**Kick-off: small ride-on tool-carrier tractor**

Market gardeners and small groundworks contractors want one diesel machine that drives between crop beds, carries implements behind and loads a trailer in front. We plan 25 a year. Owners repair it themselves with spanners, a grease gun and a welder, so wear must be cheap to put right.

Targets:
- Wheel track settable from 1,200 to 1,800 mm to match existing beds.
- In a bend the rear wheels run in the front wheels' tracks. The outermost tyre edge stays within a 4.2 m radius at any track.
- All four tyres stay on the ground with one wheel on a 200 mm ridge.
- Front loader: 650 kg, centred 400 mm ahead of the tool's mounting face, set onto a trailer bed 0.9 m high. Stability to ISO 14397.
- Rear hitch: 450 kg at the link ends, category 1 to ISO 730.
- PTO: ISO 500 type 1, 540 rpm, 10 kW.
- 15 km/h on the level. Climbs 1 in 4 with both rated loads.
- At most 1,200 kg dry, for the customer's trailer. Passes a 2.4 m shed door.
- The driver is belted and protected in a roll-over. The PTO's drive is cut within 3 s of leaving the seat, except for parked work with the brake set.
- Works in mud and rain, and gets hosed down.

Direct cost: at most €25,000 a machine, with no more than €5,000 of tooling in total.

We are an ordinary farm-machinery builder. We can mill, turn, cut and form sheet, bend tube, weld and coat. Foundries, forges, moulders, heat treaters, gear cutters, electronics assemblers and hydraulics dealers all deliver to us.

---

## What the loads ask

The worst front case is 650 kg with the arms level. The load then stands 1,447 mm ahead of the front axle. With a 100 kg driver and about 1,080 kg of machine, each front wheel carries about 840 kg straight ahead. At full lock the inner one carries more.

The worst climb is 2.28 t up 1 in 4: 5.4 kN of slope plus about 1.8 kN of soft-ground rolling, or 7.2 kN in all. At 4 km/h that takes 8 kW at the wheels. With the PTO running and hydraulic losses it comes to about 27 kW, so I buy a 33 kW diesel.

## Bending the machine instead of its wheels

| Choice | Taken | Set aside | Why |
|---|---|---|---|
| Steering | frame hinged midway between the axles | steered front axle | at the 4.2 m limit and widest track, its outer rear wheel cuts in by 4.05 − √(4.05² − 1.9²) = 0.47 m, into the bed |
| Drive | oil motor in each wheel | shafts and differentials | every half axle would have to telescope 300 mm and a shaft cross the hinge |
| Hitch lift | one ram and a through-shaft | two rams | a second ram, pins and hoses cost more than one strong shaft |
| Loader tilt | rams on the frame, with rockers and links | rams on the arms | the tool would turn with the arms, 78° over the lift |

The wheelbase is 1,900 mm. The turning target needs 2·atan(0.95/3.145) = 34° of steering; I take 40°. A 200 mm ridge at the narrowest track needs asin(200/1200) = 9.6° of roll. A lengthwise 70 mm trunnion allows 12° each way, with pegs in curved slots as stops.

## A track that slides

Each wheel motor sits on a 70 × 70 × 8 tube that slides in an 80 mm sleeve and is locked by an M16 bolt. Two lock positions in the sleeve halve the 50 mm hole pitch. At the widest track 355 mm of tube stays in the sleeve.

The weakest section is a lock hole 40 mm outside the sleeve: 8.2 kN × 485 mm / 26,000 mm³ = 153 MPa straight ahead, or about 305 MPa in a 2 g bump. At full lock I estimate 10 kN on the inner tube, which makes about 375 MPa in the same bump. S355 yields at 355 MPa, so a tube of it could bend there. The tubes are therefore of S460, with 460 / 375 = 1.23 in hand against yield; fatigue at the hole's edge must still be worked out. The cheeks at the front axle are tighter still.

## The loader's moment crosses the front axle

The front spine stops at the sleeves, so two 10 mm cheeks carry the moment past them. They are deepest at the spine's end, where 6.4 kN × 1.53 m = 9.8 kN·m gives 9.8e6 × 97 / 5.4e6 = 176 MPa. A 2 g bump doubles that to 352 MPa, and their S355 yields at 355. That 355 / 352 = 1.01 leaves out the loader's own weight and the welds' fatigue, so they aren't shown to hold. They are the tightest part of the frame: they must become thicker than 10 mm before release, and their strain under the rated load is still to be measured.

## One ram lifts both links

The ram pushes the right arm pair, and the shaft carries the left pair's share. If the ram stalls at 195 bar with everything on the left link, 7.99 kN·m passes a 41.9 mm neck: 7.99e6 / 14,400 = 555 MPa in shear. Ordinary bar would yield, so the shaft is 42CrMo4 at 40 HRC, which yields in shear near 630 MPa, with splines for the arm hubs. In that stall the link bends first: it would get 6.0 kN·m, and a 60 × 15 mm bar of S355 gives way at 4.8. It is the cheaper part to replace.

## Force needed and force available

| Motion | Needed | Available |
|---|---|---|
| Wheel, low range | 7.2 kN × 0.318 / 4 = 570 N·m | 700 N·m, 250 cc at 200 bar |
| Hitch, top of lift | 3.46 kN·m for 450 kg | 60.8 kN × 70 mm less 8% = 3.9 kN·m |
| Loader, lowered | at most 6.4 kN × 1.14 m = 7.3 kN·m, plus about 0.4 for its own weight | 8.2 kN·m, two rams; the 0.5 left must also lift the fork or bucket, whose weight limit is to be worked out |
| Loader tilt | 31 kN, estimated | 47 kN, two rams |
| PTO | 177 N·m for 10 kW | 220 N·m, 100 cc at 160 bar |
| Steering at full lock | tyre scrub, to be tested | 4.1 kN·m, two rams |

The motors run in parallel for low range and in series pairs for high. High range gives 44 l/min / 0.25 l = 176 rpm, or 21 km/h before slip and tyre squash. The motors' own taper roller bearings carry the wheels; their supplier must confirm the overhang.

## Twenty-five a year, almost no tooling

| Pieces | Material | Process | What it asks of the shape |
|---|---|---|---|
| Frame, hitch and loader plates | S355 | laser, weld | flat profiles, windows for crossing tubes |
| Frame sides, floor, seat base, dash, PTO shield | S235 | laser, brake | straight bends |
| Cowl, grille | DC01 | laser, brake | chamfers instead of pressed curves |
| Fuel and oil tanks | S235 | laser, brake, weld | two folded shells each |
| Sleeves, spine, loader arms | S355 section | saw, drill | constant section |
| Carrier tubes | S460 section | saw, drill, mill | slot and holes in flat walls |
| Roll bar, driver's hoop | S355 tube | bend | one radius in each tube |
| Wheel hubs | C45 | turn, broach | bore and flange on one axis |
| King pin, rockshaft, PTO stub | 42CrMo4 | turn, harden, grind | room for grinding and cutter run-out |
| Bushes | phosphor bronze | turn | seats bored after welding |

Cast axle housings would need patterns, so the motor housings are sawn box section. Steering and loader lift share one ram size, four to a machine. Engine, pumps, motors, rams, valves, seat and wheels are bought.

## Lines across a moving waist

Hoses and harness cross the steering axis in free bows, tied behind it and on a bridge at the floor. Each wheel motor's lines have a bight at least 200 mm longer than the widest track asks.

A sealed box holds the interlock board. Six 8 Ω coils at 14.4 V draw 10.8 A, so their relay is rated 16 A and their fuse 15 A. Leaving the seat opens the run relay after 2 s, unless the parking brake is set.

## Assembly and service

1. Weld the frames, bore the bush seats, coat, and press in the bushes.
2. Join the halves with trunnion and king pin; fit the steering rams.
3. Slide in the wheel carriers.
4. Lower in engine and pumps, then fit coolers, electrics and tanks.
5. Add engine cover and roll bar, then the hitch plate with the PTO, then the cowl.
6. Fit lift shaft and links, seat and controls, loader and wheels.

The main pivots have grease nipples and replaceable bushes. A pin locks the waist for service.

## Check against the brief

| Target | Verdict |
|---|---|
| Track 1,200 to 1,800 mm | met: each wheel locks from 600 to 900 mm off the middle |
| Rear wheels follow; 4.2 m radius | met: equal halves; 3.7 m at the widest track |
| 200 mm ridge | met: 1,200 × sin 12° = 249 mm straight ahead; only just at full lock, with about 203 mm |
| Loader 650 kg, ISO 14397 | **missed bare**: it tips at 1,078 × 1,090 / 1,447 = 812 kg straight ahead, and half counts. At full lock about 350 kg is allowed; for 650 kg it must tip at 1,300 kg instead of 700, which takes 600 × 1,447 / 2,373 = 366 kg at the link ends, then 2,373 mm behind the front axle. So a 400 kg block, not in the model yet, must come with every loader and travel apart from the machine, to keep within the trailer's 1,200 kg. The buyer must still agree to that, and the tipping load with it is to be measured |
| Trailer bed 0.9 m | met: coupler's lower edge at about 1.15 m |
| Hitch 450 kg | met in lifting force, top included: 3.9 kN·m at 195 bar against 3.46 |
| ISO 730 | met in height and distance: links of 590 mm reach 440 + 335 × 590 / 495 = 839 mm, where 820 is asked, and end 360 + 590 − 446 = 504 mm behind the PTO, where 500 is; links of 495 mm would reach 775 and end at 410. Levelling, 70 mm either way, is still to be compared with the standard |
| PTO 540 rpm, 10 kW | power met: 12.4 kW at 540 rpm; speed met by sum: the pump's 22 cc section gives 62.5 l/min / 0.1 l = 625 rpm before slip, trimmed by the throttle and still to be tested under load. A 19 cc section would give 54 l/min / 0.1 l = 540 rpm and leave nothing for slip |
| ISO 500 | **open**: the stub has a shield, but its cap is still to be drawn, and the shield's outline must still be compared with the standard's, and its strength tested |
| 15 km/h | met in high range |
| 1 in 4 climb | met in torque; grip to be tested |
| 1,200 kg dry | met by estimate: about 1,080 kg, over my own budget of 995 kg; to be weighed |
| 2.4 m door | met: 2.12 m |
| Roll-over protection | the seat has a belt, and a hoop stands over the driver; the hoop's strength is to be tested |
| PTO cut within 3 s | met: 2 s; run-down to be tested |
| Mud, rain, hosing | to be tested |
| €25,000, €5,000 tooling | not costed: parts and tooling must be priced before release; served by the single hitch ram, shared ram size, laser-cut plate and sawn motor housings |

A bare PTO stub can wind in a sleeve or a strap. A folded 5 mm shield on the hitch plate therefore covers it above and at both sides. It is 300 mm wide inside, stands 560 − 5 − 475 = 80 mm above the shaft's middle and reaches 32 mm past its end. Its sides stop 15 mm below the shaft's middle, to clear the link pins. A push-on plastic cap that grips the 92 mm bearing cover is to come with every machine, for when no drive shaft is on; the model lacks it so far.

Links of 495 mm would keep the hitch compact at the price of the standard's height. At 590 mm they reach that height and the distance behind the PTO, but ask 2.9 × 590 / 495 = 3.46 kN·m. At 175 bar the ram would give 3.5, which is too close, so it works at 195 bar, for 3.9 kN·m.

Carrier tubes of S355 could bend in a hard bump at full lock and widest track, so heavy loader work would belong at a narrower setting. No driver will always keep to that, so the tubes are of S460.

design.py (build123d, millimetres) builds the pieces and their assembly, and ends with product, the parts list, where each made piece names the folder of its shop programs. Its other words: bodies: what moves as one, the first standing still; joins: how the copies of a body hold; joints: a tree, each at 0 in the pose drawn; stops: copies that meet at the end of a range; loops: pins that close a linkage; rolls: how it runs on the floor; cables: drawn only; order: each copy with the way it comes from, and how far; show: about six seconds of the product at work; along: threaded on before the wire is fixed; carries: the load of its use; yearly: how many are made in a year; spec: the ratings, loads, sizes and flows of such a product; drives: what moves each axis; tools: tool points with their payload. Part 1 of 6:

FILE: design.py
"""MacTrac: a centre-articulated tool carrier with four hydraulic wheel motors, rear hitch, PTO and front loader.

The origin lies on the floor under the rear axle; +y is forward, +x to the right, z up.
"""

from functools import cache
from math import acos, atan2, cos, degrees, hypot, pi, radians, sin, tan

from build123d import *


LEFT, RIGHT = SIDES = (-1, 1)

# Wheels and track
TYRE_D, TYRE_W = 636, 310
LUGS, LUG_H, LUG_W, LUG_RUN = 15, 22, 28, 150
RIM_SEAT_D, RIM_W, RIM_FLANGE_D, RIM_T, RIM_INSET, DISC_T = 305, 266, 340, 3, 40, 5  # rim 10.50 x 12
WHEEL_PCD, WHEEL_BOLTS, WHEEL_PILOT_D = 140, 5, 94  # five bolts on 140
AXLE_Z, WHEELBASE = TYRE_D / 2, 1900
TRACK_MIN, TRACK_MAX = 1200, 1800
WHEEL_X = {LEFT: 675, RIGHT: 625}  # each carrier is set by itself; the track stands at 1300

# Wheel carriers; z runs outward from the motor plate's outer face
WHEEL_OUT = 170
MOTOR_PLATE_T, MOTOR_PLATE_W, MOTOR_FLANGE_T = 20, 160, 14
MOTOR_BOX, MOTOR_BOX_L, MOTOR_BOX_T = 140, 100, 4
MOTOR_PILOT_D, MOTOR_BOLT, MOTOR_PORT_X, MOTOR_PORT_Z = 100, 48, 56, -50
MOTOR_SHAFT_D, MOTOR_TAPER, MOTOR_KEY_W, MOTOR_KEY_TO = 45, 1 / 10, 12, 25  # taper 1:10 with a key DIN 6885, 12 x 8
HUB_Z, HUB_L, HUB_D, HUB_FLANGE_D, HUB_FLANGE_T = 105, 58, 80, 175, 16
HUB_NUT_D, HUB_NUT_H, HUB_WASHER_T = 30, 30, 4  # M30x2
SLEEVE, SLEEVE_T, SLEEVE_L = 80, 4, 750
WINDOW_PLAY = 1.2  # of a hollow section in its window: EN 10219 allows 0.8 on a sleeve. For welding, the tube is wedged against one edge.
SLEEVE_WINDOW = (2 * (SLEEVE + WINDOW_PLAY), SLEEVE + WINDOW_PLAY)
SLIDE, SLIDE_T, SLIDE_L, SLOT_W = 70, 8, 690, 17
LOCK_X, SPARE_LOCK_X, STOP_X = 290, 165, 70  # the spare nut gives the half steps of the track
LOCK_PITCH, LOCK_HOLE_D, LOCK_BOLT_L = 50, 16.5, 100
LOCK_TURNS = (32, 41)  # until the bolt leaves the carrier tube, and until it leaves its nut
LOCK_HOLES = range(WHEEL_X[RIGHT] - WHEEL_OUT - MOTOR_PLATE_T - LOCK_X, TRACK_MAX // 2 - WHEEL_OUT - MOTOR_PLATE_T - SPARE_LOCK_X + 1, LOCK_PITCH)
SLOT_FROM, SLOT_TO = (track / 2 - WHEEL_OUT - MOTOR_PLATE_T - STOP_X for track in (TRACK_MIN, TRACK_MAX))
ELBOW_WAY_D, BRAKE_WAY_D, END_WASHER_D, END_WASHER_T = 34, 20, 54, 5
ELBOW_OUT, ELBOW_TAIL, PORT_D, PORT_L = 36, 85, 21, 12  # ports G1/2

# Rear frame
FRAME_Z, FRAME_H, FRAME_X, SIDE_T, DECK_T, END_T = 400, 150, 365, 6, 5, 20
TAIL_Y, TAIL_X = -306, 235
NOSE_Y, NOSE_X, CROSS_Y, CROSS_T = 740, 285, 575, 10
MID_Z, TOP_Z = FRAME_Z + FRAME_H / 2, FRAME_Z + FRAME_H
DECK_Z, SLEEVE_Z = TOP_Z + DECK_T, MID_Z + WINDOW_PLAY / 2  # the plates bear on the sleeves
BAY_X, BAY_T, BAY_REAR_Y, BAY_FRONT_Y, BAY_TOP_Z = 201, 6, -209, 650, 1238
BAY_OPENING = (-30, 600, 1170)  # from y, to y, up to z
HEADER, HEADER_AT, HEADER_THREAD_L = (40, 25), (-147, 1155), 22

# Waist
WAIST_Y, STEER, ROLL = WHEELBASE / 2, 40, 12
TRUNNION_D, TRUNNION_HOUSING_D, TRUNNION_HOUSING_L, TRUNNION_BUSH = 70, 100, 195, (70, 80, 50, 98, 4)
TRUNNION_COLLAR_D, TRUNNION_FILLET = 88, 3
HOUSING_Y, THRUST_T, TRUNNION_BORE, TRUNNION_THREAD_L, SHAFT_BORE = NOSE_Y + 10, 12, 76, 27, 47
THRUST_PCD, THRUST_SCREWS = 36, 3
YOKE_Y, YOKE_PLATE_T, YOKE_T, YOKE_X, YOKE_NECK_X = HOUSING_Y + 10, 25, 20, 200, 100
YOKE_FACE_Y = YOKE_Y + YOKE_PLATE_T
ROLL_PEG_X, ROLL_PEG_D = 95, 35
SHAFT_D, SHAFT_BUSH = 45, (45, 51, 30, 58, 3)  # bore, outside, length, flange, flange thickness; king pin and rockshaft
HEAD_TUBE_D, HEAD_TUBE_L, HEAD_END_PLAY = 80, 220, 1
EAR_Z = (FRAME_Z - SHAFT_BUSH[4] - YOKE_T, FRAME_Z + HEAD_TUBE_L + SHAFT_BUSH[4] + HEAD_END_PLAY)
KEEPER_T, KEEPER_GROOVE_D, KEEPER_BOLTS = 6, 35, [(-25, -38), (25, -38)]
KING_PIN_L = 284
WAIST_LOCK_AT, WAIST_LOCK_T = (90, -94), 15  # articulation lock after ISO 10570, from the king pin
LOCK_PIN_D, LOCK_PIN_PLAY, LOCK_PIN_CROSS, LOCK_PIN_HEAD = 25, 0.5, 87, (32, 12)  # waist and tool coupler
STEER_X, STEER_YOKE_Y, STEER_FRAME_Y = 160, WAIST_Y - 110, WAIST_Y + 427
STOP_BLOCK_W, STOP_BLOCK_T, STOP_REACH = 40, 20, (110, 145)  # the steering stops bear over this reach behind the king pin
STOP_LUG_T, STOP_HORN_W, STOP_PRONG = 15, 70, (20, 80)

# Rams: bore, rod, outside, stroke, closed length, pin, width of the foot's eye and of the rod's
WORK_RAM = (50, 25, 60, 220, 407, 25, 61, 49)  # steering and loader lift
TILT_RAM = (50, 25, 60, 300, 495, 25, 61, 61)
HITCH_RAM = (63, 32, 73, 155, 310, 22, 35, 50)
HITCH_RAM_PORTS, HITCH_RAM_PORT_TURN = (65, 232), 35
LUG_T, FOOT_GAP, EYE_GAP = 10, 62, 50
FLAG_T, FLAG_BOLT = 6, 35
CUT_PLAY, FIT_PLAY, PIN_PRESS, BUSH_PRESS = 0.3, 0.15, 0.05, 0.09  # pressing a bush in takes half of the play
BORING_STOCK = 0.4  # left a side in a bush seat, to be bored out after welding

# Front frame, seat and controls
SPINE_W, SPINE_T, CHEEK_T, CHEEK_L, CHEEK_INSET = 80, 5, 8, 525, 15
AXLE_CHEEK_T, AXLE_CHEEK_BELLY = 10, 100
COLLAR_X, COLLAR_T, COLLAR_RIM = 355, 10, 20
SPINE_Y = (WAIST_Y + HEAD_TUBE_D / 2, WHEELBASE - SLEEVE)
FLOOR_X, FLOOR_Y, FLOOR_T = 300, (1100, 1980), 3
FLOOR_Z = TOP_Z + FLOOR_T
PEDESTAL_X, PEDESTAL_Y, PEDESTAL_L, PEDESTAL_H, PEDESTAL_T = 230, 1350, 360, 250, 4
SEAT_BOLTS = [(x, y) for x in (-130, 130) for y in (-120, 120)]
LEVER_BOLTS, LEVER_Y, LEVER_H = [(-30, 0), (30, 0)], 110, 190
THROTTLE_PIVOT, THROTTLE_SWING = (0, 15), 25
CONSOLE_W, CONSOLE_T, DASH_Y, DASH_Z, DASH_L, DASH_TILT, APRON_Y = 300, 5, 1930, 1070, 220, 25, 1880
COLUMN_AT, GAUGE_AT, KEY_AT, STOP_AT = (0, 115), (-100, 130), (100, 160), (100, 100)
SELECTORS_AT = [(x, 30) for x in range(-115, 116, 46)]  # lamps, range, auxiliary outlet, PTO, hitch, parking brake
REAR_WAY_AT, FRONT_WAY_AT, HOSE_WAY = (104, 1490), (80, 1930), (118, 70)
LEVER_WAY_AT, LEVER_WAY, PEDAL_WAY_Y, PEDAL_WAY_D = (262, 1472), (50, 100), 1802, 44
COLUMN_PCD, COLUMN_L, STEERING_WHEEL_D, GAUGE_D, PANEL_D = 82, 190, 350, 52, 22
PEDAL_AT, PEDAL_BOLTS, PEDAL_EAR_T, PEDAL_PIVOT_Z = (226, 1850), [(-58, 0), (58, 0)], 10, 45
# The seat guard is the driver's roll-over hoop: it turns and rolls with his seat, stands 230 over his head, and yields at about 6 kN fore or aft, 12 kN sideways.
# At full lock it stays 100 clear of the rear frame (ISO 13854).
GUARD_D, GUARD_T, GUARD_R, GUARD_LEAN = 48.3, 6, 120, 6
GUARD_Y, GUARD_FOOT_Z, GUARD_X, GUARD_KNEE, GUARD_H = 1200, FLOOR_Z + 10, 395, 425, 1545
GUARD_TIE, GUARD_TIE_T, GUARD_TIE_AT = (120, 230), 6, (1232, 675)
GUARD_FOOT_X = PEDESTAL_X + GUARD_TIE_T + GUARD_D / 2
BEARER_Y, BEARER_T, RIB_T, RIB_LEG_W, RIB_H = (1208, 1410), 8, 6, 70, 100
HOSE_BRIDGE_X, HOSE_BRIDGE_Y, HOSE_BRIDGE_Z, HOSE_BRIDGE_L = 75, 1116, 693, 30

# Loader
# The tilt rams stand on the towers and work through rockers and links, so the tool stays level within 9 degrees as the arms rise.
# At every height it rolls back 25 to 35 degrees and dumps 45 to 60.
LOADER_X, LOADER_PIVOT, LOADER_ARM_L, LOADER_DROP, LOADER_LIFT = 230, (2045, 710), 790, 37, 78
LOADER_WALL = 4
LOADER_ARM, LOADER_ARM_END, LOADER_BOSS_D, LOADER_BUSH_D = (80, 50, LOADER_WALL), 38, 50, 32
LOADER_RAM_FOOT, LOADER_RAM_EYE, TILT_FOOT = (2070, 542), (528, -80), (2035, 950)
LOADER_TIE, LOADER_TIE_AT = 60, 330
TOWER_BACK_Y, TOWER_BACK_T, TOWER_BACK_H, GREASE_WAY_D = FLOOR_Y[1] + 5, 4, 380, 20
ROCKER_AT, ROCKER_LINK_R, ROCKER_RAM_R, ROCKER_STAY_R, ROCKER_STAY_D = 690, 295, 375, 170, 20
TILT_LINK_L, TILT_LINK_W, TILT_LINK_T, TILT_EYE = 290, 40, 15, (50, 110)
COUPLER_TUBE, COUPLER_W, COUPLER_TUBES, COUPLER_FACE, COUPLER_LOCK_AT = 40, 620, [(80, -35), (80, 290)], 112, (84, 38)
COUPLER_WINDOW = COUPLER_TUBE + WINDOW_PLAY
LOAD_CENTRE = (COUPLER_FACE + 400, 100)  # of the rated load in a bucket or on forks, from the arms' pin

# Engine bay
CRANK_Z, FLYWHEEL_Y, FAN_Y, FAN_Z, FAN_GUARD_R = 790, 570, -5, 960, 185
MOUNTS, MOUNT_H, FOOT_T = [(s * 165, y) for y in (150, 440) for s in SIDES], 40, 10
PUMP_L, PUMP_BOLT, PUMP_PILOT_D, PUMP_FLANGE_T = 190, 73, 101.6, 14  # SAE B
SAE_A_BOLT, SAE_A_PILOT_D = 53.2, 82.55  # SAE A: gear pump and PTO motor
OIL_COOLER_Y, OIL_COOLER_Z, RADIATOR_Y, RADIATOR_Z = (BAY_REAR_Y, -150), (625, 1135), (-125, -50), (660, 1225)
OIL_COOLER_BOLTS, RADIATOR_BOLTS = [(-180, 730), (-180, 1050)], [(-88, 730), (-88, 1100)]
CLEANER_Y, CLEANER_Z, CLEANER_D, CLEANER_X = 340, 1362, 176, (-235, 145)
CLEANER_BOLTS = [(x, y) for x in (-130, 20) for y in (-35, 35)]
INTAKE_D, INTAKE_BORE, INTAKE_X, INTAKE_R, TURBO_Z = 76, 60, 165, 65, 1080
SILENCER_AT, SILENCER_D, SILENCER_Z, EXHAUST_X, EXHAUST_Z, EXHAUST_BOLT = (380, 110), 112, (930, 1373), 187, 985, 38
RANGE_VALVE_AT, RANGE_VALVE, RANGE_VALVE_BOLTS = (0, 640), (250, 90, 85), [(-100, -20), (100, 20)]
RANGE_PORT_X, RANGE_REAR_PORT_Z, RANGE_TOP_PORT_Y, RANGE_END_PORT = (22, 64, 106), 23, 22, (17, 45)  # 42 apart: room for a spanner
MAIN_PORT_D, MAIN_PORT_L, PUMP_PORT = 26.4, 16, (22, 72, 157)  # G3/4, between pump and traction manifold
WORK_VALVE_AT, WORK_VALVE, WORK_VALVE_BOLTS = (285, 135), (120, 90, 200), [(-40, -25), (40, 25)]
BATTERY_AT, BATTERY, BATTERY_STRAP_T, BATTERY_BOLT, TRAY_T = (285, 352), (129, 238, 205), 3, 147, 2  # JIS B24
RELAY_BOX_AT, RELAY_BOX, RELAY_BOX_BOLTS = (290, 598), (130, 130, 90), [(0, -40), (0, 40)]
BOARD, BOARD_T, BOARD_Z, BOARD_HOLES = (104, 100), 1.6, 18, [(x, y) for x in (-47, 47) for y in (-45, 45)]
LID_SCREWS, GLAND_X, GLAND_Z, SOCKET_Y = [(x, y) for x in (-58, 58) for y in (-58, 58)], (-32, 0, 32), 68, 42  # the cores bend down into the plugs
GLANDS = [(x, s, 20 if (x, s) == (0, 1) else 16) for s in SIDES for x in GLAND_X]  # place, fore or aft, thread; the large one is the dash harness's
MAIN_SWITCH_AT, FUSE_AT, FUSE_BOLT, EARTH_AT = (625, 900), (625, 810), 39, (150, 360)

# Tanks
TANK_X, TANK_Y, TANK_W, TANK_L, TANK_CHAMFER, TANK_H, TANK_T, LID_T = 215, -232, 150, 240, 73, 577, 2, 3
TANK_MID_Z, TANK_TOP_Z = DECK_Z + LID_T + TANK_H / 2, DECK_Z + 2 * LID_T + TANK_H
NECK_AT, NECK_D, NECK_H, CAP_D = (110, 92), 60, 45, 72
NIPPLE_AT, NIPPLE_D = (215, TANK_H / 2 - 25), 10
SENDER_AT, SENDER_L = (30, 157), TANK_H - 10  # under the cowl
STRAP_Y, STRAP_BOLT, STRAP_T = -122, 30, 5
STAY, STAY_Z, STAY_END_X, STAY_CAP_T = (70, 40, 3), 1077, 276, 10
OIL_TANK_Y, OIL_TANK_L, OIL_TANK_H, OIL_TANK_FOOT, OIL_LID_T = 370, 550, 495, 28, 4  # 35 litres at the dipstick's mark
OIL_FILLER_AT, OIL_FILTER_AT, OIL_FILTER_D, OIL_FILTER_BOLT, BAFFLE_Y, BAFFLE_H = (0, 100), (0, -60), 66, 48, 40, 340
SUCTION_AT, SUCTION_D, SUCTION_Y, SUCTION_R, SUCTION_TAIL, PUMP_INLET_L = (-30, 60), 45, 800, 60, 105, 95  # bore 41: 100 l/min flow at 1.26 m/s
FILTER_PAD_T = 10
OIL_TANK_BOLTS = [(x, s * (OIL_TANK_L / 2 + OIL_TANK_FOOT / 2)) for x in (-35, 35) for s in SIDES]
OIL_TANK_X, OIL_TANK_TOP_Z = -TANK_X - TANK_W / 2, DECK_Z + LID_T + OIL_TANK_H + OIL_LID_T
SUCTION_RISE = degrees(atan2(CRANK_Z - DECK_Z - LID_T - SUCTION_AT[1], -OIL_TANK_X - SUCTION_AT[0]))  # straight at the gear pump

# Cowl, grille, roll bar
COWL_X, COWL_Y, COWL_CHAMFER, COWL_Z, COWL_T, COWL_HOLE_Y, COWL_HOLE_D = 280, (-215, 210), 115, (1140, 1310), 2, -62, 125
COWL_SCREW_Y, COWL_SCREW_Z, BRACKET_T = (-40, 160), 1200, 4
COVER_Y, COVER_DROP, COVER_T, COVER_SCREW_Y, COVER_SCREW_Z = (215, BAY_FRONT_Y), 70, 3, (250, 620), 1200
GRILLE_X, GRILLE_Z, GRILLE_T, GRILLE_SCREW_X, GRILLE_SCREW_Z = 205, (620, 1138), 2, 184, (677, 1108)
DIAMOND, DIAMOND_PITCH, DIAMOND_COUNT = (16, 35), (21, 46), (15, 10)
BAR, BAR_T, BAR_R, BAR_Y, BAR_X, BAR_KNEE_Z, BAR_BOLT_Z = 40, 4, 120, 720, 455, 1090, (1150, 1255)
BAR_FOOT_X, BAR_FOOT_T, BAR_FOOT_BOLT, BAR_TOP_Z = 225, 10, 45, 1950
BAR_LEG_TOP_Z, BAR_HOOP_Z = 1290, 1105
BAR_FOOT_BOLT_Y, CLEAT_W, CLEAT_Z, CLEAT_BOLT_Z = -15, 70, (420, 660), (445, 515)
CRUSH_D, CRUSH_T, CRUSH_HOLE_D = 17.2, 2, 17.5  # tube DN10
LAMP_AT, OUTLET_AT, OUTLET_BOLT, LAMP_PLATE_T = (90, 1275), (0, 1045), 14, 5
LAMP_BOLTS = [(-10, 0), (10, 0)]

# Hitch with the balls (22.4), top pin (19) and span of category 1, ISO 730. The ends of its links go from 155 to 840 high.
HITCH_T, POST_X, ARCH_Z, ARCH_R, ARCH_FOOT_Z = 12, (65, 113), 1195, 130, 1164
HITCH_Y = TAIL_Y - HITCH_T
HITCH_BOLTS = [(s * x, z) for s in SIDES for x, z in ((87, 55), (120, 0), (87, -55))]
PAD_H, PAD_W, PAD_T = 115, 40, 10
POST_MID_X, POST_BOX, POST_TIE_T, POST_WAY_D = sum(POST_X) / 2, (40, 70, 4), 12, 18
POST_BOX_Z = (DECK_Z + 2, HEADER_AT[1] + HEADER[1] / 2)
BRIDGE_X, BRIDGE_T, BRIDGE_H, COUPLING_X = 123, 5, 42, 32
ROCK_Y, ROCK_Z, ROCK_LIFT, ROCK_TUBE_D = -365, 950, (-13, 64), 60
ROCK_TUBE_T, ARM_HUB_D, HUB_PLAY = 5, 60, 0.1
ROCK_MODULE, ROCK_TEETH, ROCK_FLANK_ANGLE, ROCK_SHIFT = 1.25, 34, 20, 0.8  # involute spline JIS D 2001, 45 x 34 x 1.25, for the arm hubs
ROCK_TIP_D, ROCK_ROOT_D, ARM_HUB_BORE = (SHAFT_D - k * ROCK_MODULE for k in (0.2, 2.4, 2))
HANGER_X, HANGER_BOLT, EAR_T, HANGER_FOOT_T, FOOT_BOLT_Z = 102, (20, 72), 20, 12, 893
FITTED_D, FITTED_SHANK_L, FITTED_BOLT_L = 21, 26.5, 55  # DIN 609 M20x55 in reamed holes: it carries the ram's thrust in shear
TOP_LINK_GAP, TOP_LINK_T, TOP_LINK_AT, TOP_LINK_D = 46, 8, (-58, -28), 19.3
HITCH_X, ARM_GAP, BALL_W, BALL_BORE, HITCH_PIN_D = 205, 51, 35, 22.4, 22
ARM_TIP, ARM_RAM_PIN, RAM_FOOT = (-221, -182), (-117, -60), (-305, 595)
ARM_IN_X, ARM_OUT_X = HITCH_X - ARM_GAP / 2 - LUG_T, HITCH_X + ARM_GAP / 2 + LUG_T
ROCK_EYE_L = ARM_IN_X - 0.5 - SHAFT_BUSH[4] - HANGER_X - LUG_T
LINK_PIVOT, LINK_DROP, LINK_L, LINK_H, LINK_T, LINK_BEND_R = (-360, 440), 22, 590, 60, 15, 30
LINK_CRANK, LINK_OFFSET, BALL_END_L, LINK_LUG, PARKING_AT = (130, 460), 130, 55, (298, 55), 500  # a long crank twists the link less
CLEVIS_T, CLEVIS_REACH = 12, 63  # a link sways 9 degrees each way, to a span of 850, and then bears on its clevis
STRAP_GAP, FORK_T, FORK_W, FORK_BLOCK_H, FORK_PIN_D = 27, 10, 40, 30, 20
UPPER_FORK_L, UPPER_GAP, UPPER_STRAP_L, TONGUE_T, TONGUE_NECK_L = 104, ARM_GAP - 2 * FORK_T - 1, 78, STRAP_GAP - 2, 30
FORK_L, ROD_THREAD, ROD_SET, FORK_PLAY = 78, 20, (-8, 30), 0.5  # each rod is set from 8 shorter to 30 longer: the balls then differ by 70 either way

# PTO, ISO 500 type 1: 34.9 with six splines; z runs rearward from the hitch plate's inner face. A shield covers the stub above and at both sides.
PTO_D, PTO_END, SPLINES, SPLINE_W, SPLINE_L, SPLINE_ROOT, SPLINE_CUTTER, SPLINE_FILLET = 34.9, 140, 6, 8.6, 76, 12.4, 6, 0.5
PTO_GROOVE_D, PTO_GROOVE_R, PTO_GROOVE_Z = 29.4, 6.8, PTO_END - 38  # for the yoke's locking pin
PTO_NOSE_D, PTO_NOSE_L, PTO_COVER_T, PTO_COVER_PCD, PTO_TOP_BOLT = 92, 22, 10, 80, (0, 58)
PTO_BODY_D, PTO_BODY_L, PTO_SCREWS = 134, 55, [(57 * cos(radians(a)), 57 * sin(radians(a))) for a in (25, 155, 205, 335)]
PTO_BEARING, PTO_BEARING_Z, PTO_SEAL = (40, 68, 15), (-38, 3), (40, 52, 7)
PTO_SOCKET_D, PTO_SOCKET_Z, PTO_SOCKET_POINT, PTO_KEY_W, PTO_KEY_TO, PTO_KEY_L = 25, (-45, 0), 7.4, 8, 16, 38
PTO_SHIELD_X, PTO_SHIELD_Z, PTO_SHIELD_DROP, PTO_SHIELD_L, PTO_SHIELD_T = 155, 560, 100, 160, 5  # its top lies under the hitch hoses, its sides end above the link pins

CLEAR = {3: 3.2, 5: 5.5, 6: 6.6, 8: 9, 10: 11, 12: 13.5, 16: 17.5, 20: 22}
PITCH = {3: 0.5, 4: 0.7, 5: 0.8, 6: 1, 8: 1.25, 10: 1.5, 12: 1.75, 16: 2, 20: 2.5}
HEXAGON = {6: (10, 4), 8: (13, 5.3), 10: (16, 6.4), 12: (18, 7.5), 16: (24, 10), 20: (30, 12.5)}
WELD_NUTS = {6: (11, 5), 8: (14, 6.5), 10: (17, 8), 16: (24, 13)}  # DIN 929
GREASE_D = 6  # nipples DIN 71412, M6
ON_BASE = (Align.CENTER, Align.CENTER, Align.MIN)
CUT = Mode.SUBTRACT


def turned_by(point, angle, about=(0, 0)):
    """A point of a side view, turned by an angle and laid off from another."""
    c, s = cos(radians(angle)), sin(radians(angle))
    return about[0] + point[0] * c - point[1] * s, about[1] + point[0] * s + point[1] * c


def knee(a, from_a, b, from_b):
    """Where two bars from the points a and b meet, to the left of the line from a to b."""
    reach, heading = hypot(b[0] - a[0], b[1] - a[1]), atan2(b[1] - a[1], b[0] - a[0])
    return turned_by((from_a, 0), degrees(heading + acos((from_a ** 2 + reach ** 2 - from_b ** 2) / (2 * from_a * reach))), a)


# Places that follow from the linkages, as (y, z)
ARM_TIP_AT, RAM_EYE_AT = (turned_by(p, 0, (ROCK_Y, ROCK_Z)) for p in (ARM_TIP, ARM_RAM_PIN))
FORK_AT = turned_by((-LINK_LUG[0], LINK_LUG[1]), LINK_DROP, LINK_PIVOT)
BALL_AT = turned_by((-LINK_L, 0), LINK_DROP, LINK_PIVOT)
FORK_X = HITCH_X + LINK_OFFSET * (LINK_LUG[0] - LINK_CRANK[0]) / (LINK_CRANK[1] - LINK_CRANK[0])
ROD_DROP = hypot(FORK_AT[0] - ARM_TIP_AT[0], FORK_AT[1] - ARM_TIP_AT[1]) - UPPER_FORK_L
ROD_L, ROD_SPLAY = hypot(FORK_X - HITCH_X, ROD_DROP), atan2(FORK_X - HITCH_X, ROD_DROP)
ROD_FREE = ROD_L - 2 * FORK_L
LOADER_TIP, LOADER_EYE_AT, ROCKER_PIVOT = (turned_by(p, -LOADER_DROP, LOADER_PIVOT) for p in ((LOADER_ARM_L, 0), LOADER_RAM_EYE, (ROCKER_AT, 0)))
TILT_EYE_AT, TOOL_PIN_AT = (turned_by(p, 0, LOADER_TIP) for p in (TILT_EYE, COUPLER_LOCK_AT))
ROCKER_LINK_AT = knee(ROCKER_PIVOT, ROCKER_LINK_R, TILT_EYE_AT, TILT_LINK_L)
ROCKER_RAM_AT = tuple(p + (k - p) * ROCKER_RAM_R / ROCKER_LINK_R for p, k in zip(ROCKER_PIVOT, ROCKER_LINK_AT))


# ---------------------------------------------------------------- sketches and features that many pieces share

def outline(*corners):
    """A face through corners (x, y), or (x, y, radius) where they are rounded."""
    with BuildSketch() as face:
        Polygon(*[corner[:2] for corner in corners], align=None)
        for x, y, radius in (corner for corner in corners if len(corner) == 3):
            fillet(face.vertices().sort_by_distance((x, y, 0))[0], radius)
    return face.sketch


def mirrored(*corners):
    """The corners of a right half, and those of the left half after them."""
    return [*corners, *[(-x, *rest) for x, *rest in reversed(corners)]]


def folded(path, thickness, radius):
    """The section of a bent sheet: path is its middle line, radius the inside radius of its bends."""
    points = [Vector(*p) for p in path]
    ways = [(b - a).normalized() for a, b in zip(points, points[1:])]
    left, right = [], []
    for point, before, after in zip(points, [ways[0], *ways], [*ways, ways[-1]]):
        mitre = Vector(0, 0, 1).cross(before + after) * (thickness / 2 / (1 + before.dot(after)))
        turn = before.cross(after).Z
        for side, sign in ((left, 1), (right, -1)):
            corner = point + mitre * sign
            side.append((corner.X, corner.Y, radius + thickness * (turn * sign < 0)) if abs(turn) > 1e-6 else (corner.X, corner.Y))
    return outline(*right, *reversed(left))


def hollow_section(width, height, wall):
    """A cold-formed hollow section, EN 10219."""
    with BuildSketch() as section:
        RectangleRounded(width, height, 2 * wall)
        RectangleRounded(width - 2 * wall, height - 2 * wall, wall, mode=CUT)
    return section.sketch


def half_section(*corners):
    """The half section (radius, z) of a round piece about z."""
    return Plane.XZ * outline(*corners)


def holes(d, *spots):
    """Round holes in the sketch that is being drawn."""
    with Locations(*spots):
        Circle(d / 2, mode=CUT)


def ring_of(d, count, start=0):
    return [turned_by((d / 2, 0), start + 360 * k / count) for k in range(count)]


def round_bar(start, end, d, mode=Mode.ADD):
    """A round boss, or with CUT a hole, between two points of the part that is being built."""
    way = Vector(end) - Vector(start)
    add(Solid.make_cylinder(d / 2, way.length, Plane(start, z_dir=way)), mode=mode)


def block(x, y, z, radius=0, mode=Mode.ADD):
    """A block between (from, to) on each axis, with rounded edges, on the part that is being built."""
    solid = Solid.make_box(x[1] - x[0], y[1] - y[0], z[1] - z[0], Plane((x[0], y[0], z[0])))
    add(solid.fillet(radius, solid.edges()) if radius else solid, mode=mode)


def grease_way(radius, z):
    """The tapped hole of a grease nipple, along x through the wall of the round part that is being built"""
    round_bar((0, 0, z), (radius + 1, 0, z), GREASE_D, CUT)


def both(half):
    return -half, half


def tapped_hole(at, way, d, depth):
    """A blind tapped hole, with room for the tap under its thread and the drill's point."""
    core, deep = (d - PITCH[d]) / 2, depth + 3 * PITCH[d]
    cutter = Solid.revolve(half_section((0, 0), (d / 2, 0), (d / 2, depth), (core, depth), (core, deep), (0, deep + 0.6 * core)).face(), 360, Axis.Z)
    add(Plane(at, z_dir=way).location * cutter, mode=CUT)


# ---------------------------------------------------------------- rear frame

@cache
def make_frame_side():
    """Left and right are one piece, turned over."""
    x, inset = FRAME_X - SIDE_T / 2, SIDE_T / 2 * cos(radians(45))
    tail, nose = (TAIL_X + inset, TAIL_Y + SIDE_T), (NOSE_X + inset, NOSE_Y - SIDE_T)
    with BuildPart() as side:
        extrude(folded([tail, (x, tail[1] + x - tail[0]), (x, nose[1] - x + nose[0]), nose], SIDE_T, 8), amount=FRAME_H / 2, both=True)
        with BuildSketch(Plane.YZ.offset(x)):
            Rectangle(*SLEEVE_WINDOW)
            with Locations(*[(STRAP_Y, z) for z in both(STRAP_BOLT)]):
                Circle(CLEAR[10] / 2)
        extrude(amount=SIDE_T, both=True, mode=CUT)
    return side.part


@cache
def make_tail_plate():
    with BuildPart() as plate:
        with BuildSketch():
            Rectangle(2 * TAIL_X, FRAME_H)
            holes(16, *HITCH_BOLTS)
            holes(PTO_BODY_D + 1, (0, 0))
        extrude(amount=END_T)
    return plate.part


@cache
def make_nose_plate():
    with BuildPart() as plate:
        with BuildSketch():
            Rectangle(2 * NOSE_X, FRAME_H)
            holes(TRUNNION_HOUSING_D + CUT_PLAY, (0, 0))
            holes(ROLL_PEG_D + CUT_PLAY, *[(x, 0) for x in both(ROLL_PEG_X)])
            holes(12, *[(x, z - MID_Z) for x in both(BAR_FOOT_X) for z in CLEAT_BOLT_Z])
        extrude(amount=END_T)
    return plate.part


@cache
def make_cross_plate():
    with BuildPart() as plate:
        with BuildSketch():
            Rectangle(2 * (FRAME_X - SIDE_T), FRAME_H)
            holes(TRUNNION_HOUSING_D + CUT_PLAY, (0, 0))
            holes(70, *[(s * x, 0) for s in SIDES for x in (125, 285)])
        extrude(amount=CROSS_T)
    return plate.part


@cache
def make_stringer():
    """Runs under a bay side from the tail plate over the sleeves to the cross plate; drawn about the sleeves"""
    rear, front, half = TAIL_Y + END_T, CROSS_Y - CROSS_T, FRAME_H / 2
    with BuildPart() as stringer:
        with BuildSketch():
            add(outline((rear, -half), (front, -half), (front, half), (rear, half)))
            Rectangle(*SLEEVE_WINDOW, mode=CUT)
            holes(70, *[(y, 0) for y in (200, 320, 440)])
        extrude(amount=BAY_T)
    return stringer.part


@cache
def make_header():
    """Along z between the bay sides, above the oil cooler; the hitch posts' ties are bolted on its +y face"""
    with BuildPart() as header:
        Box(*HEADER, 2 * BAY_X)
        for s in SIDES:
            tapped_hole((0, 0, s * BAY_X), (0, 0, -s), 12, HEADER_THREAD_L)
            round_bar(*[(0, y, s * POST_MID_X) for y in both(HEADER[1])], 12, CUT)
    return header.part


DECK_NUTS = [*[turned_by(spot, 0, (OIL_TANK_X, OIL_TANK_Y)) for spot in OIL_TANK_BOLTS], *[turned_by((0, y), 0, BATTERY_AT) for y in both(BATTERY_BOLT)], EARTH_AT]


@cache
def make_deck():
    inset = SIDE_T / 2
    x, tail, nose = FRAME_X - inset, TAIL_Y + inset, NOSE_Y - inset
    with BuildPart() as deck:
        with BuildSketch():
            add(outline(*mirrored((TAIL_X, tail), (x, tail + x - TAIL_X, 10), (x, nose - x + NOSE_X, 10), (NOSE_X, nose))))
            with Locations((0, -176)):
                RectangleRounded(340, 150, 15, mode=CUT)  # over the PTO motor
            with Locations((0, 315)):
                RectangleRounded(230, 400, 30, mode=CUT)  # under the sump
            holes(CLEAR[10], *MOUNTS)
            holes(CLEAR[12], *[(s * BAR_FOOT_X + x, BAR_Y + BAR_FOOT_BOLT_Y) for s in SIDES for x in both(BAR_FOOT_BOLT)])
            holes(CLEAR[8], *DECK_NUTS)
            for at, spots, d in ((RANGE_VALVE_AT, RANGE_VALVE_BOLTS, 8), (WORK_VALVE_AT, WORK_VALVE_BOLTS, 8), (RELAY_BOX_AT, RELAY_BOX_BOLTS, 6)):
                holes(CLEAR[d], *[turned_by(spot, 0, at) for spot in spots])
        extrude(amount=DECK_T)
    return deck.part


@cache
def make_track_sleeve():
    """Along z, with its carrier at the +z end; +x is its free side, -y its underside."""
    with BuildPart() as sleeve:
        extrude(hollow_section(SLEEVE, SLEEVE, SLEEVE_T), amount=SLEEVE_L / 2, both=True)
        for z in (LOCK_X, SPARE_LOCK_X):
            round_bar((0, 0, z), (0, -SLEEVE, z), CLEAR[16], CUT)
        round_bar((0, 0, STOP_X), (SLEEVE, 0, STOP_X), CLEAR[16], CUT)
    return sleeve.part


@cache
def make_bay_side():
    """Carries the coolers, the cowl and the engine cover, and holds the top of the hitch; drawn as (y, z)."""
    (start, end, top), step = BAY_OPENING, HEADER_AT[0] - HEADER[0] / 2
    with BuildPart() as side:
        with BuildSketch():
            add(outline((BAY_REAR_Y, DECK_Z), (start, DECK_Z), (start, top, 30), (end, top, 30), (end, DECK_Z), (BAY_FRONT_Y, DECK_Z),
                        (BAY_FRONT_Y, BAY_TOP_Z - 4, 5), (step, BAY_TOP_Z - 4, 5), (step, COWL_Z[0] - 4, 5), (BAY_REAR_Y, COWL_Z[0] - 4)))
            holes(CLEAR[8], *OIL_COOLER_BOLTS, *RADIATOR_BOLTS)
            holes(CLEAR[12], HEADER_AT)
            holes(6, *[(y, COVER_SCREW_Z) for y in COVER_SCREW_Y], *[turned_by((0, z), 0, FUSE_AT) for z in both(FUSE_BOLT)])
            holes(PANEL_D + 0.5, MAIN_SWITCH_AT)
        extrude(amount=BAY_T)
    return side.part


@cache
def make_cowl_bracket():
    """Stands out from the bay side along x; its screw lies on the x axis."""
    reach = COWL_X - COWL_T - BAY_X - BAY_T
    with BuildPart() as bracket:
        extrude(folded([(0, 26), (reach - BRACKET_T / 2, 26), (reach - BRACKET_T / 2, -14)], BRACKET_T, 5), amount=15, both=True)
        round_bar((0, 0, 0), (reach, 0, 0), CLEAR[6], CUT)
    return bracket.part


# ---------------------------------------------------------------- waist

def flanged_bush(bore, outside, length, flange, flange_t, mouth=0.8):
    """The flange stands on z = 0; the seat runs to -z, with a lead-in."""
    r, seat = bore / 2, (outside + BUSH_PRESS) / 2
    with BuildPart() as bush:
        revolve(half_section((r, 0.5 - length), (r + 0.5, -length), (seat - 0.5, -length), (seat, 1.5 - length), (seat, 0), (flange / 2, 0),
                             (flange / 2, flange_t), (r + mouth, flange_t), (r, flange_t - mouth)), Axis.Z)
    return bush.part


def bush_housing(d, length, bush, stock):
    """A thick tube with one bore for a bush at each end, and the grease between them."""
    mouth, seat, lead = bush[1] / 2 + 1, bush[1] / 2 - stock, 1 + stock
    with BuildPart() as housing:
        revolve(half_section((mouth, 0), (d / 2 - 1, 0), (d / 2, 1), (d / 2, length - 1), (d / 2 - 1, length), (mouth, length), (seat, length - lead), (seat, lead)), Axis.Z)
        grease_way(d / 2, length / 2)
    return housing.part


def pin_holes(spot, angle):
    """The hole of a flag pin, and at that angle from it the tapped hole of the flag's bolt."""
    holes(WORK_RAM[5] + CUT_PLAY, spot)
    holes(8, turned_by((FLAG_BOLT, 0), angle, spot))


def thick_washer(d, bore, thickness):
    with BuildPart() as washer:
        with BuildSketch():
            Circle(d / 2)
            holes(bore, (0, 0))
        extrude(amount=thickness)
    return washer.part


@cache
def make_trunnion_bush():
    """Its mouth clears the trunnion's fillet."""
    return flanged_bush(*TRUNNION_BUSH, mouth=TRUNNION_FILLET)


@cache
def make_shaft_bush():
    return flanged_bush(*SHAFT_BUSH)


@cache
def make_trunnion_housing(stock=0):
    return bush_housing(TRUNNION_HOUSING_D, TRUNNION_HOUSING_L, TRUNNION_BUSH, stock)


@cache
def make_head_tube(stock=0):
    return bush_housing(HEAD_TUBE_D, HEAD_TUBE_L, SHAFT_BUSH, stock)


TRUNNION_L = YOKE_Y - HOUSING_Y + TRUNNION_HOUSING_L + TRUNNION_BUSH[4] + 0.3
THRUST_SPOTS = ring_of(THRUST_PCD, THRUST_SCREWS, 90)


@cache
def make_trunnion():
    """Of quenched and tempered bar. Its collar lies on the yoke plate at z = 0; the journal runs to +z. Collar and spigot are both welded all round."""
    r, collar, spigot = (TRUNNION_D - FIT_PLAY) / 2, YOKE_Y - HOUSING_Y - TRUNNION_BUSH[4] - 0.1, YOKE_PLATE_T + 10
    with BuildPart() as trunnion:
        revolve(half_section((0, -spigot), (TRUNNION_D / 2 - 1, -spigot), (TRUNNION_D / 2, 1 - spigot), (TRUNNION_D / 2, 0), (TRUNNION_COLLAR_D / 2, 0),
                             (TRUNNION_COLLAR_D / 2, collar), (r, collar, TRUNNION_FILLET), (r, TRUNNION_L - 2), (r - 1, TRUNNION_L), (0, TRUNNION_L)), Axis.Z)
        for x, y in THRUST_SPOTS:
            tapped_hole((x, y, TRUNNION_L), (0, 0, -1), 12, TRUNNION_THREAD_L)
    return trunnion.part


@cache
def make_thrust_plate():
    """Three screws, so that the rolling frame can't undo it."""
    with BuildPart() as plate:
        with BuildSketch():
            Circle(TRUNNION_BUSH[3] / 2)
            holes(CLEAR[12], *THRUST_SPOTS)
        extrude(amount=THRUST_T)
    return plate.part


@cache
def make_roll_peg():
    with BuildPart() as peg:
        Cylinder(ROLL_PEG_D / 2, YOKE_FACE_Y - NOSE_Y + END_T, align=ON_BASE)
        chamfer(peg.edges().filter_by(GeomType.CIRCLE), 1)
    return peg.part


@cache
def make_yoke_plate():
    """The ends of its two curved slots stop the roll."""
    low, high = EAR_Z[0] - MID_Z, EAR_Z[1] + YOKE_T - MID_Z
    with BuildPart() as plate:
        with BuildSketch():
            add(outline(*mirrored((YOKE_NECK_X, low), (YOKE_X, -55, 10), (YOKE_X, 55, 10), (YOKE_NECK_X, 110, 20), (YOKE_NECK_X, high))))
            holes(TRUNNION_D + CUT_PLAY, (0, 0))
            past = ROLL - degrees(0.5 / ROLL_PEG_X)
            for middle in (0, 180):
                with BuildLine(mode=Mode.PRIVATE) as path:
                    CenterArc((0, 0), ROLL_PEG_X, middle - past, 2 * past)
                SlotArc(path.edge(), ROLL_PEG_D + 1, mode=CUT)
        extrude(amount=YOKE_PLATE_T)
    return plate.part


@cache
def make_yoke_ear():
    """About the king pin; both ears have the keeper's holes and the lock pin's: the right one locks the waist, the left one parks the pin."""
    back, (x, y) = YOKE_FACE_Y - WAIST_Y, WAIST_LOCK_AT
    with BuildPart() as ear:
        with BuildSketch():
            add(outline(*mirrored((YOKE_NECK_X - 8, back), (x + 38, y - 10, 28), (46, 48, 44))))
            holes(SHAFT_D + CUT_PLAY, (0, 0))
            holes(10, *KEEPER_BOLTS)
            holes(LOCK_PIN_D + LOCK_PIN_PLAY, (x, y), (-x, y))
        extrude(amount=YOKE_T)
    return ear.part


@cache
def make_waist_lock_lug():
    """Sits round the top of the head tube, welded from beneath; its hole lies on the x axis."""
    reach = hypot(*WAIST_LOCK_AT)
    with BuildPart() as lug:
        with BuildSketch():
            add(outline((-54, -60, 50), (reach + 26, -24, 24), (reach + 26, 24, 24), (-54, 60, 50)))
            holes(HEAD_TUBE_D + CUT_PLAY, (0, 0))
            holes(LOCK_PIN_D + LOCK_PIN_PLAY, (reach, 0))
        extrude(amount=WAIST_LOCK_T)
    return lug.part


@cache
def make_steering_stop_block():
    """About the king pin, on the lower ear; welded at both ends, so that its sides stay flat for the lug's horns."""
    with BuildPart() as stop:
        extrude(outline(*mirrored((STOP_BLOCK_W / 2, YOKE_FACE_Y - WAIST_Y), (STOP_BLOCK_W / 2, -STOP_REACH[0], 3))), amount=STOP_BLOCK_T)
    return stop.part


@cache
def make_steering_stop_lug():
    """Forked round the foot of the head tube, under the cheeks. At full lock a horn lies flat on the stop block, before either ram ends its stroke."""
    side, (near, far), seat = STOP_BLOCK_W / 2, STOP_REACH, HEAD_TUBE_D + CUT_PLAY
    root, tip, heel = (turned_by(corner, STEER) for corner in ((side, 10 - near), (side, -far), (side + STOP_HORN_W, 20 - far)))
    with BuildPart() as lug:
        with BuildSketch():
            add(outline(*mirrored((*root, 15), (*tip, 3), (*heel, 15), (SPINE_W / 2 + STOP_PRONG[0], STOP_PRONG[1], 8))))
            holes(seat, (0, 0))
            Rectangle(seat, STOP_PRONG[1], align=(Align.CENTER, Align.MIN), mode=CUT)
        extrude(amount=STOP_LUG_T)
    return lug.part


@cache
def make_yoke_lug():
    back = YOKE_FACE_Y - STEER_YOKE_Y
    with BuildPart() as lug:
        with BuildSketch():
            add(outline(*mirrored((38, back), (28, 30, 26))))
            pin_holes((0, 0), -90)
        extrude(amount=LUG_T)
    return lug.part


@cache
def make_king_pin():
    """Its keeper lies in the groove at z = 0."""
    r, low, groove = (SHAFT_D - FIT_PLAY) / 2, EAR_Z[0] - EAR_Z[1] - YOKE_T, KEEPER_T + CUT_PLAY
    top = low + KING_PIN_L
    with BuildPart() as pin:
        revolve(half_section((0, low), (r - 1, low), (r, low + 2), (r, 0), (KEEPER_GROOVE_D / 2, 0), (KEEPER_GROOVE_D / 2, groove), (r, groove),
                             (r, top - 1), (r - 1, top), (0, top)), Axis.Z)
    return pin.part


@cache
def make_keeper():
    """Axle holder after DIN 15058."""
    with BuildPart() as keeper:
        with BuildSketch():
            add(outline(*mirrored((42, -55, 6), (42, -KEEPER_GROOVE_D / 2 - 0.2, 6))))
            holes(CLEAR[10], *KEEPER_BOLTS)
        extrude(amount=KEEPER_T)
    return keeper.part


def flag_pin(gap):
    """Spans two lugs; the nearer one's outer face is z = 0, and the pin runs to -z."""
    r, low, top = (WORK_RAM[5] - FIT_PLAY) / 2, -gap - 2 * LUG_T - 3, FLAG_T + 4
    with BuildPart() as pin:
        revolve(half_section((0, low), (r - 1.5, low), (r, low + 3), (r, top - 1), (r - 1, top), (0, top)), Axis.Z)
    return pin.part


@cache
def make_foot_pin():
    return flag_pin(FOOT_GAP)


@cache
def make_eye_pin():
    return flag_pin(EYE_GAP)


@cache
def make_pin_flag():
    """Welded on a pin, on its outer side only, and bolted to its lug, so that the pin neither turns nor creeps out."""
    with BuildPart() as flag:
        with BuildSketch():
            add(outline((-19, -21, 17), (FLAG_BOLT + 11, -10, 9), (FLAG_BOLT + 11, 10, 9), (-19, 21, 17)))
            holes(WORK_RAM[5] - FIT_PLAY + CUT_PLAY, (0, 0))
            holes(CLEAR[8], (FLAG_BOLT, 0))
        extrude(amount=FLAG_T)
    return flag.part


# ---------------------------------------------------------------- front frame

@cache
def make_spine():
    with BuildPart() as spine:
        extrude(hollow_section(SPINE_W, FRAME_H, SPINE_T), amount=SPINE_Y[1] - SPINE_Y[0])
    return spine.part


@cache
def make_head_cheek():
    """Ties the head tube to the spine, and carries the steering ram's anchor lugs; drawn from the foot of the tube's axis."""
    low, high, top = CHEEK_INSET, FRAME_H - CHEEK_INSET, HEAD_TUBE_L - CHEEK_INSET
    with BuildPart() as cheek:
        extrude(outline((0, low), (CHEEK_L, low, 15), (CHEEK_L, high, 15), (140, high, 10), (60, top, 20), (0, top)), amount=CHEEK_T)
    return cheek.part

@cache
def make_axle_cheek():
    """Ties the sleeves to the spine, and is deepest at the spine's end, where it carries the loader's moment; drawn about the sleeves"""
    with BuildPart() as cheek:
        with BuildSketch():
            add(outline((-230, -50, 15), (-SLEEVE, -AXLE_CHEEK_BELLY, 80), (SLEEVE + 25, -65, 15), (SLEEVE + 25, 65, 15), (-SLEEVE, 65, 20), (-230, 50, 15)))
            Rectangle(*SLEEVE_WINDOW, mode=CUT)
        extrude(amount=AXLE_CHEEK_T)
    return cheek.part


@cache
def make_sleeve_collar():
    """Rings the mouths of the front sleeves, as the frame sides do at the rear."""
    with BuildPart() as collar:
        with BuildSketch():
            RectangleRounded(*[side + 2 * COLLAR_RIM for side in SLEEVE_WINDOW], COLLAR_RIM)
            Rectangle(*SLEEVE_WINDOW, mode=CUT)
        extrude(amount=COLLAR_T)
    return collar.part


@cache
def make_anchor_lug():
    back = SPINE_W / 2 + CHEEK_T - STEER_X
    with BuildPart() as lug:
        with BuildSketch():
            add(outline(*mirrored((85, back), (24, 30, 26))))
            pin_holes((0, 0), -90)
        extrude(amount=LUG_T)
    return lug.part


@cache
def make_tower():
    """One of the four plates that carry the loader's arms and the feet of its rams; drawn about the sleeves."""
    pivot, foot, top = ((y - WHEELBASE, z - MID_Z) for y, z in (LOADER_PIVOT, LOADER_RAM_FOOT, TILT_FOOT))
    half, back, front = FRAME_H / 2, TOWER_BACK_Y - WHEELBASE, foot[0] + 40
    with BuildPart() as tower:
        with BuildSketch():
            add(outline((-SLEEVE - 30, -half, 15), (170, -half, 60), (front, foot[1], 80), (front, pivot[1], 200), (top[0] + 36, top[1] + 38, 36),
                        (back, top[1] + 38, 36), (back, half), (-SLEEVE - 30, half, 15)))
            Rectangle(*SLEEVE_WINDOW, mode=CUT)
            for spot in (pivot, foot, top):
                pin_holes(spot, -90)
        extrude(amount=LUG_T)
    return tower.part


@cache
def make_tower_back():
    """Ties a pair of towers, and keeps the driver's foot from the arm; a grease gun reaches the arm's nipple through it."""
    nipple = LOADER_PIVOT[1] + (LOADER_PIVOT[0] - TOWER_BACK_Y) * tan(radians(LOADER_DROP)) - FLOOR_Z
    with BuildPart() as back:
        with BuildSketch():
            Rectangle(FOOT_GAP, TOWER_BACK_H, align=(Align.CENTER, Align.MIN))
            holes(1.5 * GREASE_WAY_D, (0, round(nipple)))
        extrude(amount=TOWER_BACK_T)
    return back.part


def channel(half_width, drop, thickness, length):
    """A sheet with both sides folded down: its top face lies at z = 0, and it runs along y."""
    x, z = half_width - thickness / 2, -thickness / 2
    with BuildPart() as sheet:
        extrude(Plane.XZ * folded([(-x, -drop), (-x, z), (x, z), (x, -drop)], thickness, thickness), amount=length / 2, both=True)
    return sheet.part


FLOOR_MID_Y = sum(FLOOR_Y) / 2
HOSE_WAYS = [(s * x, y) for s in SIDES for x, y in (REAR_WAY_AT, FRONT_WAY_AT)]


@cache
def make_floor():
    with BuildPart() as floor:
        add(channel(FLOOR_X, 30, FLOOR_T, FLOOR_Y[1] - FLOOR_Y[0]))
        with BuildSketch():
            with Locations(*[(PEDAL_AT[0] + x, PEDAL_AT[1] + y - FLOOR_MID_Y) for x, y in PEDAL_BOLTS]):
                Circle(CLEAR[8] / 2)
            with Locations((PEDAL_AT[0], PEDAL_WAY_Y - FLOOR_MID_Y)):
                Circle(PEDAL_WAY_D / 2)
            with Locations(*[(x, y - FLOOR_MID_Y) for x, y in HOSE_WAYS]):
                RectangleRounded(*HOSE_WAY, 8)
            with Locations((LEVER_WAY_AT[0], LEVER_WAY_AT[1] - FLOOR_MID_Y)):
                RectangleRounded(*LEVER_WAY, 8)
        extrude(amount=-FLOOR_T, mode=CUT)
    return floor.part


@cache
def make_floor_bearer():
    """Stands out from the head cheek under the floor, whose underside is y = 0; its heel is cut back over the cheek's seam."""
    spine, cheek = SPINE_W / 2, SPINE_W / 2 + CHEEK_T
    with BuildPart() as bearer:
        extrude(outline((cheek, -32), (FLOOR_X - 8, -20, 8), (FLOOR_X - 8, 0), (spine, 0), (spine, CHEEK_T - CHEEK_INSET), (cheek, -CHEEK_INSET)), amount=BEARER_T)
    return bearer.part


@cache
def make_hose_bridge():
    """The hoses from the waist are strapped on it."""
    return channel(HOSE_BRIDGE_X, HOSE_BRIDGE_Z - FLOOR_Z, FLOOR_T, HOSE_BRIDGE_L)


@cache
def make_guard_tie():
    with BuildPart() as tie:
        with BuildSketch():
            RectangleRounded(*GUARD_TIE, 10)
        extrude(amount=GUARD_TIE_T)
    return tie.part


@cache
def make_seat_pedestal():
    with BuildPart() as pedestal:
        add(channel(PEDESTAL_X, PEDESTAL_H, PEDESTAL_T, PEDESTAL_L))
        with BuildSketch():
            with Locations(*SEAT_BOLTS):
                Circle(CLEAR[8] / 2)
            Circle(20)  # for the seat switch's lead
        extrude(amount=-PEDESTAL_T, mode=CUT)
        with BuildSketch(Plane.YZ):
            with Locations((LEVER_Y + 5, 85 - PEDESTAL_H)):
                RectangleRounded(80, 100, 25)  # hose ways
            with Locations(*[(LEVER_Y + y, LEVER_H - PEDESTAL_H + z) for y, z in LEVER_BOLTS]):
                Circle(CLEAR[8] / 2)
        extrude(amount=PEDESTAL_X, both=True, mode=CUT)
    return pedestal.part


@cache
def make_pedestal_rib():
    """Takes the seat guard's side load across the pedestal to the spine; the hoses pass over its middle."""
    x, top = PEDESTAL_X - PEDESTAL_T, PEDESTAL_H - PEDESTAL_T
    with BuildPart() as rib:
        extrude(outline(*mirrored((x, 0), (x, top, 6), (x - RIB_LEG_W, top), (x - RIB_LEG_W, RIB_H, 20))), amount=RIB_T)
    return rib.part


APRON_LEAN = degrees(atan2(DASH_Y - APRON_Y, DASH_Z - FLOOR_Z))
DASH_FOLD = turned_by((0, -CONSOLE_T / 2), DASH_TILT, (DASH_Y, DASH_Z))
APRON_L = (DASH_FOLD[1] - FLOOR_Z - CONSOLE_T / 2 * sin(radians(APRON_LEAN))) / cos(radians(APRON_LEAN))
APRON_ANGLE = 270 - APRON_LEAN - DASH_TILT  # from the dash


@cache
def make_dash():
    """The dash lies on z = 0 with its near edge on the x axis; from there the apron folds down to the floor, between the driver and the hoses."""
    t = CONSOLE_T
    fold = (0, -t / 2)
    with BuildPart() as dash:
        extrude(Plane.YZ * folded([(DASH_L, -t / 2), fold, turned_by((APRON_L, 0), APRON_ANGLE, fold)], t, t), amount=CONSOLE_W / 2, both=True)
        with BuildSketch():
            for d, spots in ((46, [COLUMN_AT]), (CLEAR[10], [turned_by(p, 0, COLUMN_AT) for p in ring_of(COLUMN_PCD, 4, 45)]),
                             (GAUGE_D + 0.5, [GAUGE_AT]), (PANEL_D + 0.5, [KEY_AT, STOP_AT, *SELECTORS_AT])):
                with Locations(*spots):
                    Circle(d / 2)
        extrude(amount=-t, mode=CUT)
    return dash.part


@cache
def make_console_side():
    """Stands on the floor behind the apron and under the dash; drawn from the floor under the dash's near edge."""
    t, near = CONSOLE_T, (0, DASH_Z - FLOOR_Z)
    fold, far, chin = (turned_by(p, DASH_TILT, near) for p in ((t / 2 * tan(radians(APRON_ANGLE / 2 - 90)), -t), (DASH_L - 5, -t), (DASH_L - 5, -60)))
    heel, toe = fold[0] - fold[1] * tan(radians(APRON_LEAN)), FLOOR_Y[1] - DASH_Y
    with BuildPart() as side:
        extrude(outline((heel, 0), (toe, 0), (toe, 150, 100), (*chin, 30), far, (*fold, t + 3)), amount=t)
    return side.part


def bent_tube(path, radius, section):
    """A tube bent in the xz plane through the corners (x, z)."""
    with BuildPart() as tube:
        with BuildLine(Plane.XZ) as line:
            FilletPolyline(*path, radius=radius)
        sweep(Pos(path[0][0], 0, path[0][1]) * section, line.wire())
    return tube.part


GUARD_PATH = mirrored((GUARD_FOOT_X, 0), (GUARD_FOOT_X, GUARD_KNEE - GUARD_X + GUARD_FOOT_X), (GUARD_X, GUARD_KNEE), (GUARD_X, GUARD_H))


@cache
def make_seat_guard():
    with BuildSketch() as ring:
        Circle(GUARD_D / 2)
        Circle(GUARD_D / 2 - GUARD_T, mode=CUT)
    return bent_tube(GUARD_PATH, GUARD_R, ring.sketch)


# ---------------------------------------------------------------- wheel carriers

SLIDE_AT = (SLEEVE / 2, SLEEVE_Z - AXLE_Z)
MOTOR_BOLTS = [(x, y) for x in both(MOTOR_BOLT) for y in both(MOTOR_BOLT)]


@cache
def make_motor_plate():
    half, top = MOTOR_PLATE_W / 2, SLIDE_AT[1] + SLIDE / 2 + 10
    with BuildPart() as plate:
        with BuildSketch():
            add(outline((-half, -half, 15), (half + 5, -half, 15), (half + 5, top, 15), (-10, top, 20), (-half, half, 30)))
            holes(MOTOR_PILOT_D + CUT_PLAY, (0, 0))
            holes(CLEAR[12], *MOTOR_BOLTS)
        extrude(amount=MOTOR_PLATE_T)
    return plate.part


@cache
def make_motor_box():
    """Guards the motor; from the motor plate at z = 0 to -z."""
    z = MOTOR_PORT_Z + MOTOR_PLATE_T
    with BuildPart() as box:
        extrude(hollow_section(MOTOR_BOX, MOTOR_BOX, MOTOR_BOX_T), amount=-MOTOR_BOX_L)
        round_bar((-MOTOR_BOX, 0, z), (MOTOR_BOX, 0, z), ELBOW_WAY_D, CUT)
        round_bar((0, 0, z), (0, MOTOR_BOX, z), BRAKE_WAY_D, CUT)
    return box.part


@cache
def make_carrier_tube():
    """From the motor plate at z = 0 to -z; the stop screw runs in its slot, and the lock bolt enters one of the holes beneath."""
    with BuildPart() as tube:
        extrude(hollow_section(SLIDE, SLIDE, SLIDE_T), amount=-SLIDE_L)
        with BuildSketch(Plane.YZ):
            with Locations((0, -(SLOT_FROM + SLOT_TO) / 2)):
                SlotOverall(SLOT_TO - SLOT_FROM + 16, SLOT_W, rotation=90)
        extrude(amount=SLIDE, mode=CUT)
        for z in LOCK_HOLES:
            round_bar((0, 0, -z), (0, -SLIDE, -z), LOCK_HOLE_D, CUT)
    return tube.part


HUB_FACE = WHEEL_OUT - RIM_INSET - HUB_Z


@cache
def make_wheel_hub():
    """Its nut draws it up on the motor's taper, which carries the torque by friction; the key is a reserve."""
    wide, narrow = MOTOR_SHAFT_D / 2, (MOTOR_SHAFT_D - HUB_L * MOTOR_TAPER) / 2
    back, pilot, rim = HUB_FACE - HUB_FLANGE_T, (WHEEL_PILOT_D - 0.2) / 2, HUB_FLANGE_D / 2
    with BuildPart() as hub:
        revolve(half_section((wide, 0), (HUB_D / 2 - 1, 0), (HUB_D / 2, 1), (HUB_D / 2, back - 6), (HUB_D / 2 + 6, back), (rim - 1, back), (rim, back + 1),
                             (rim, HUB_FACE - 1), (rim - 1, HUB_FACE), (pilot, HUB_FACE), (pilot, HUB_L - 1), (pilot - 1, HUB_L), (narrow, HUB_L)), Axis.Z)
        with BuildSketch():
            Rectangle(MOTOR_KEY_TO, MOTOR_KEY_W, align=(Align.MIN, Align.CENTER))
            with PolarLocations(WHEEL_PCD / 2, WHEEL_BOLTS):
                Circle(16 / 2)
        extrude(amount=HUB_L, mode=CUT)
    return hub.part


@cache
def make_end_washer():
    return thick_washer(END_WASHER_D, CLEAR[12], END_WASHER_T)


# ---------------------------------------------------------------- tanks

def tank_plan():
    return outline((0, 0), (TANK_W - TANK_CHAMFER, 0, 4), (TANK_W, TANK_CHAMFER, 4), (TANK_W, TANK_L), (0, TANK_L, 4))
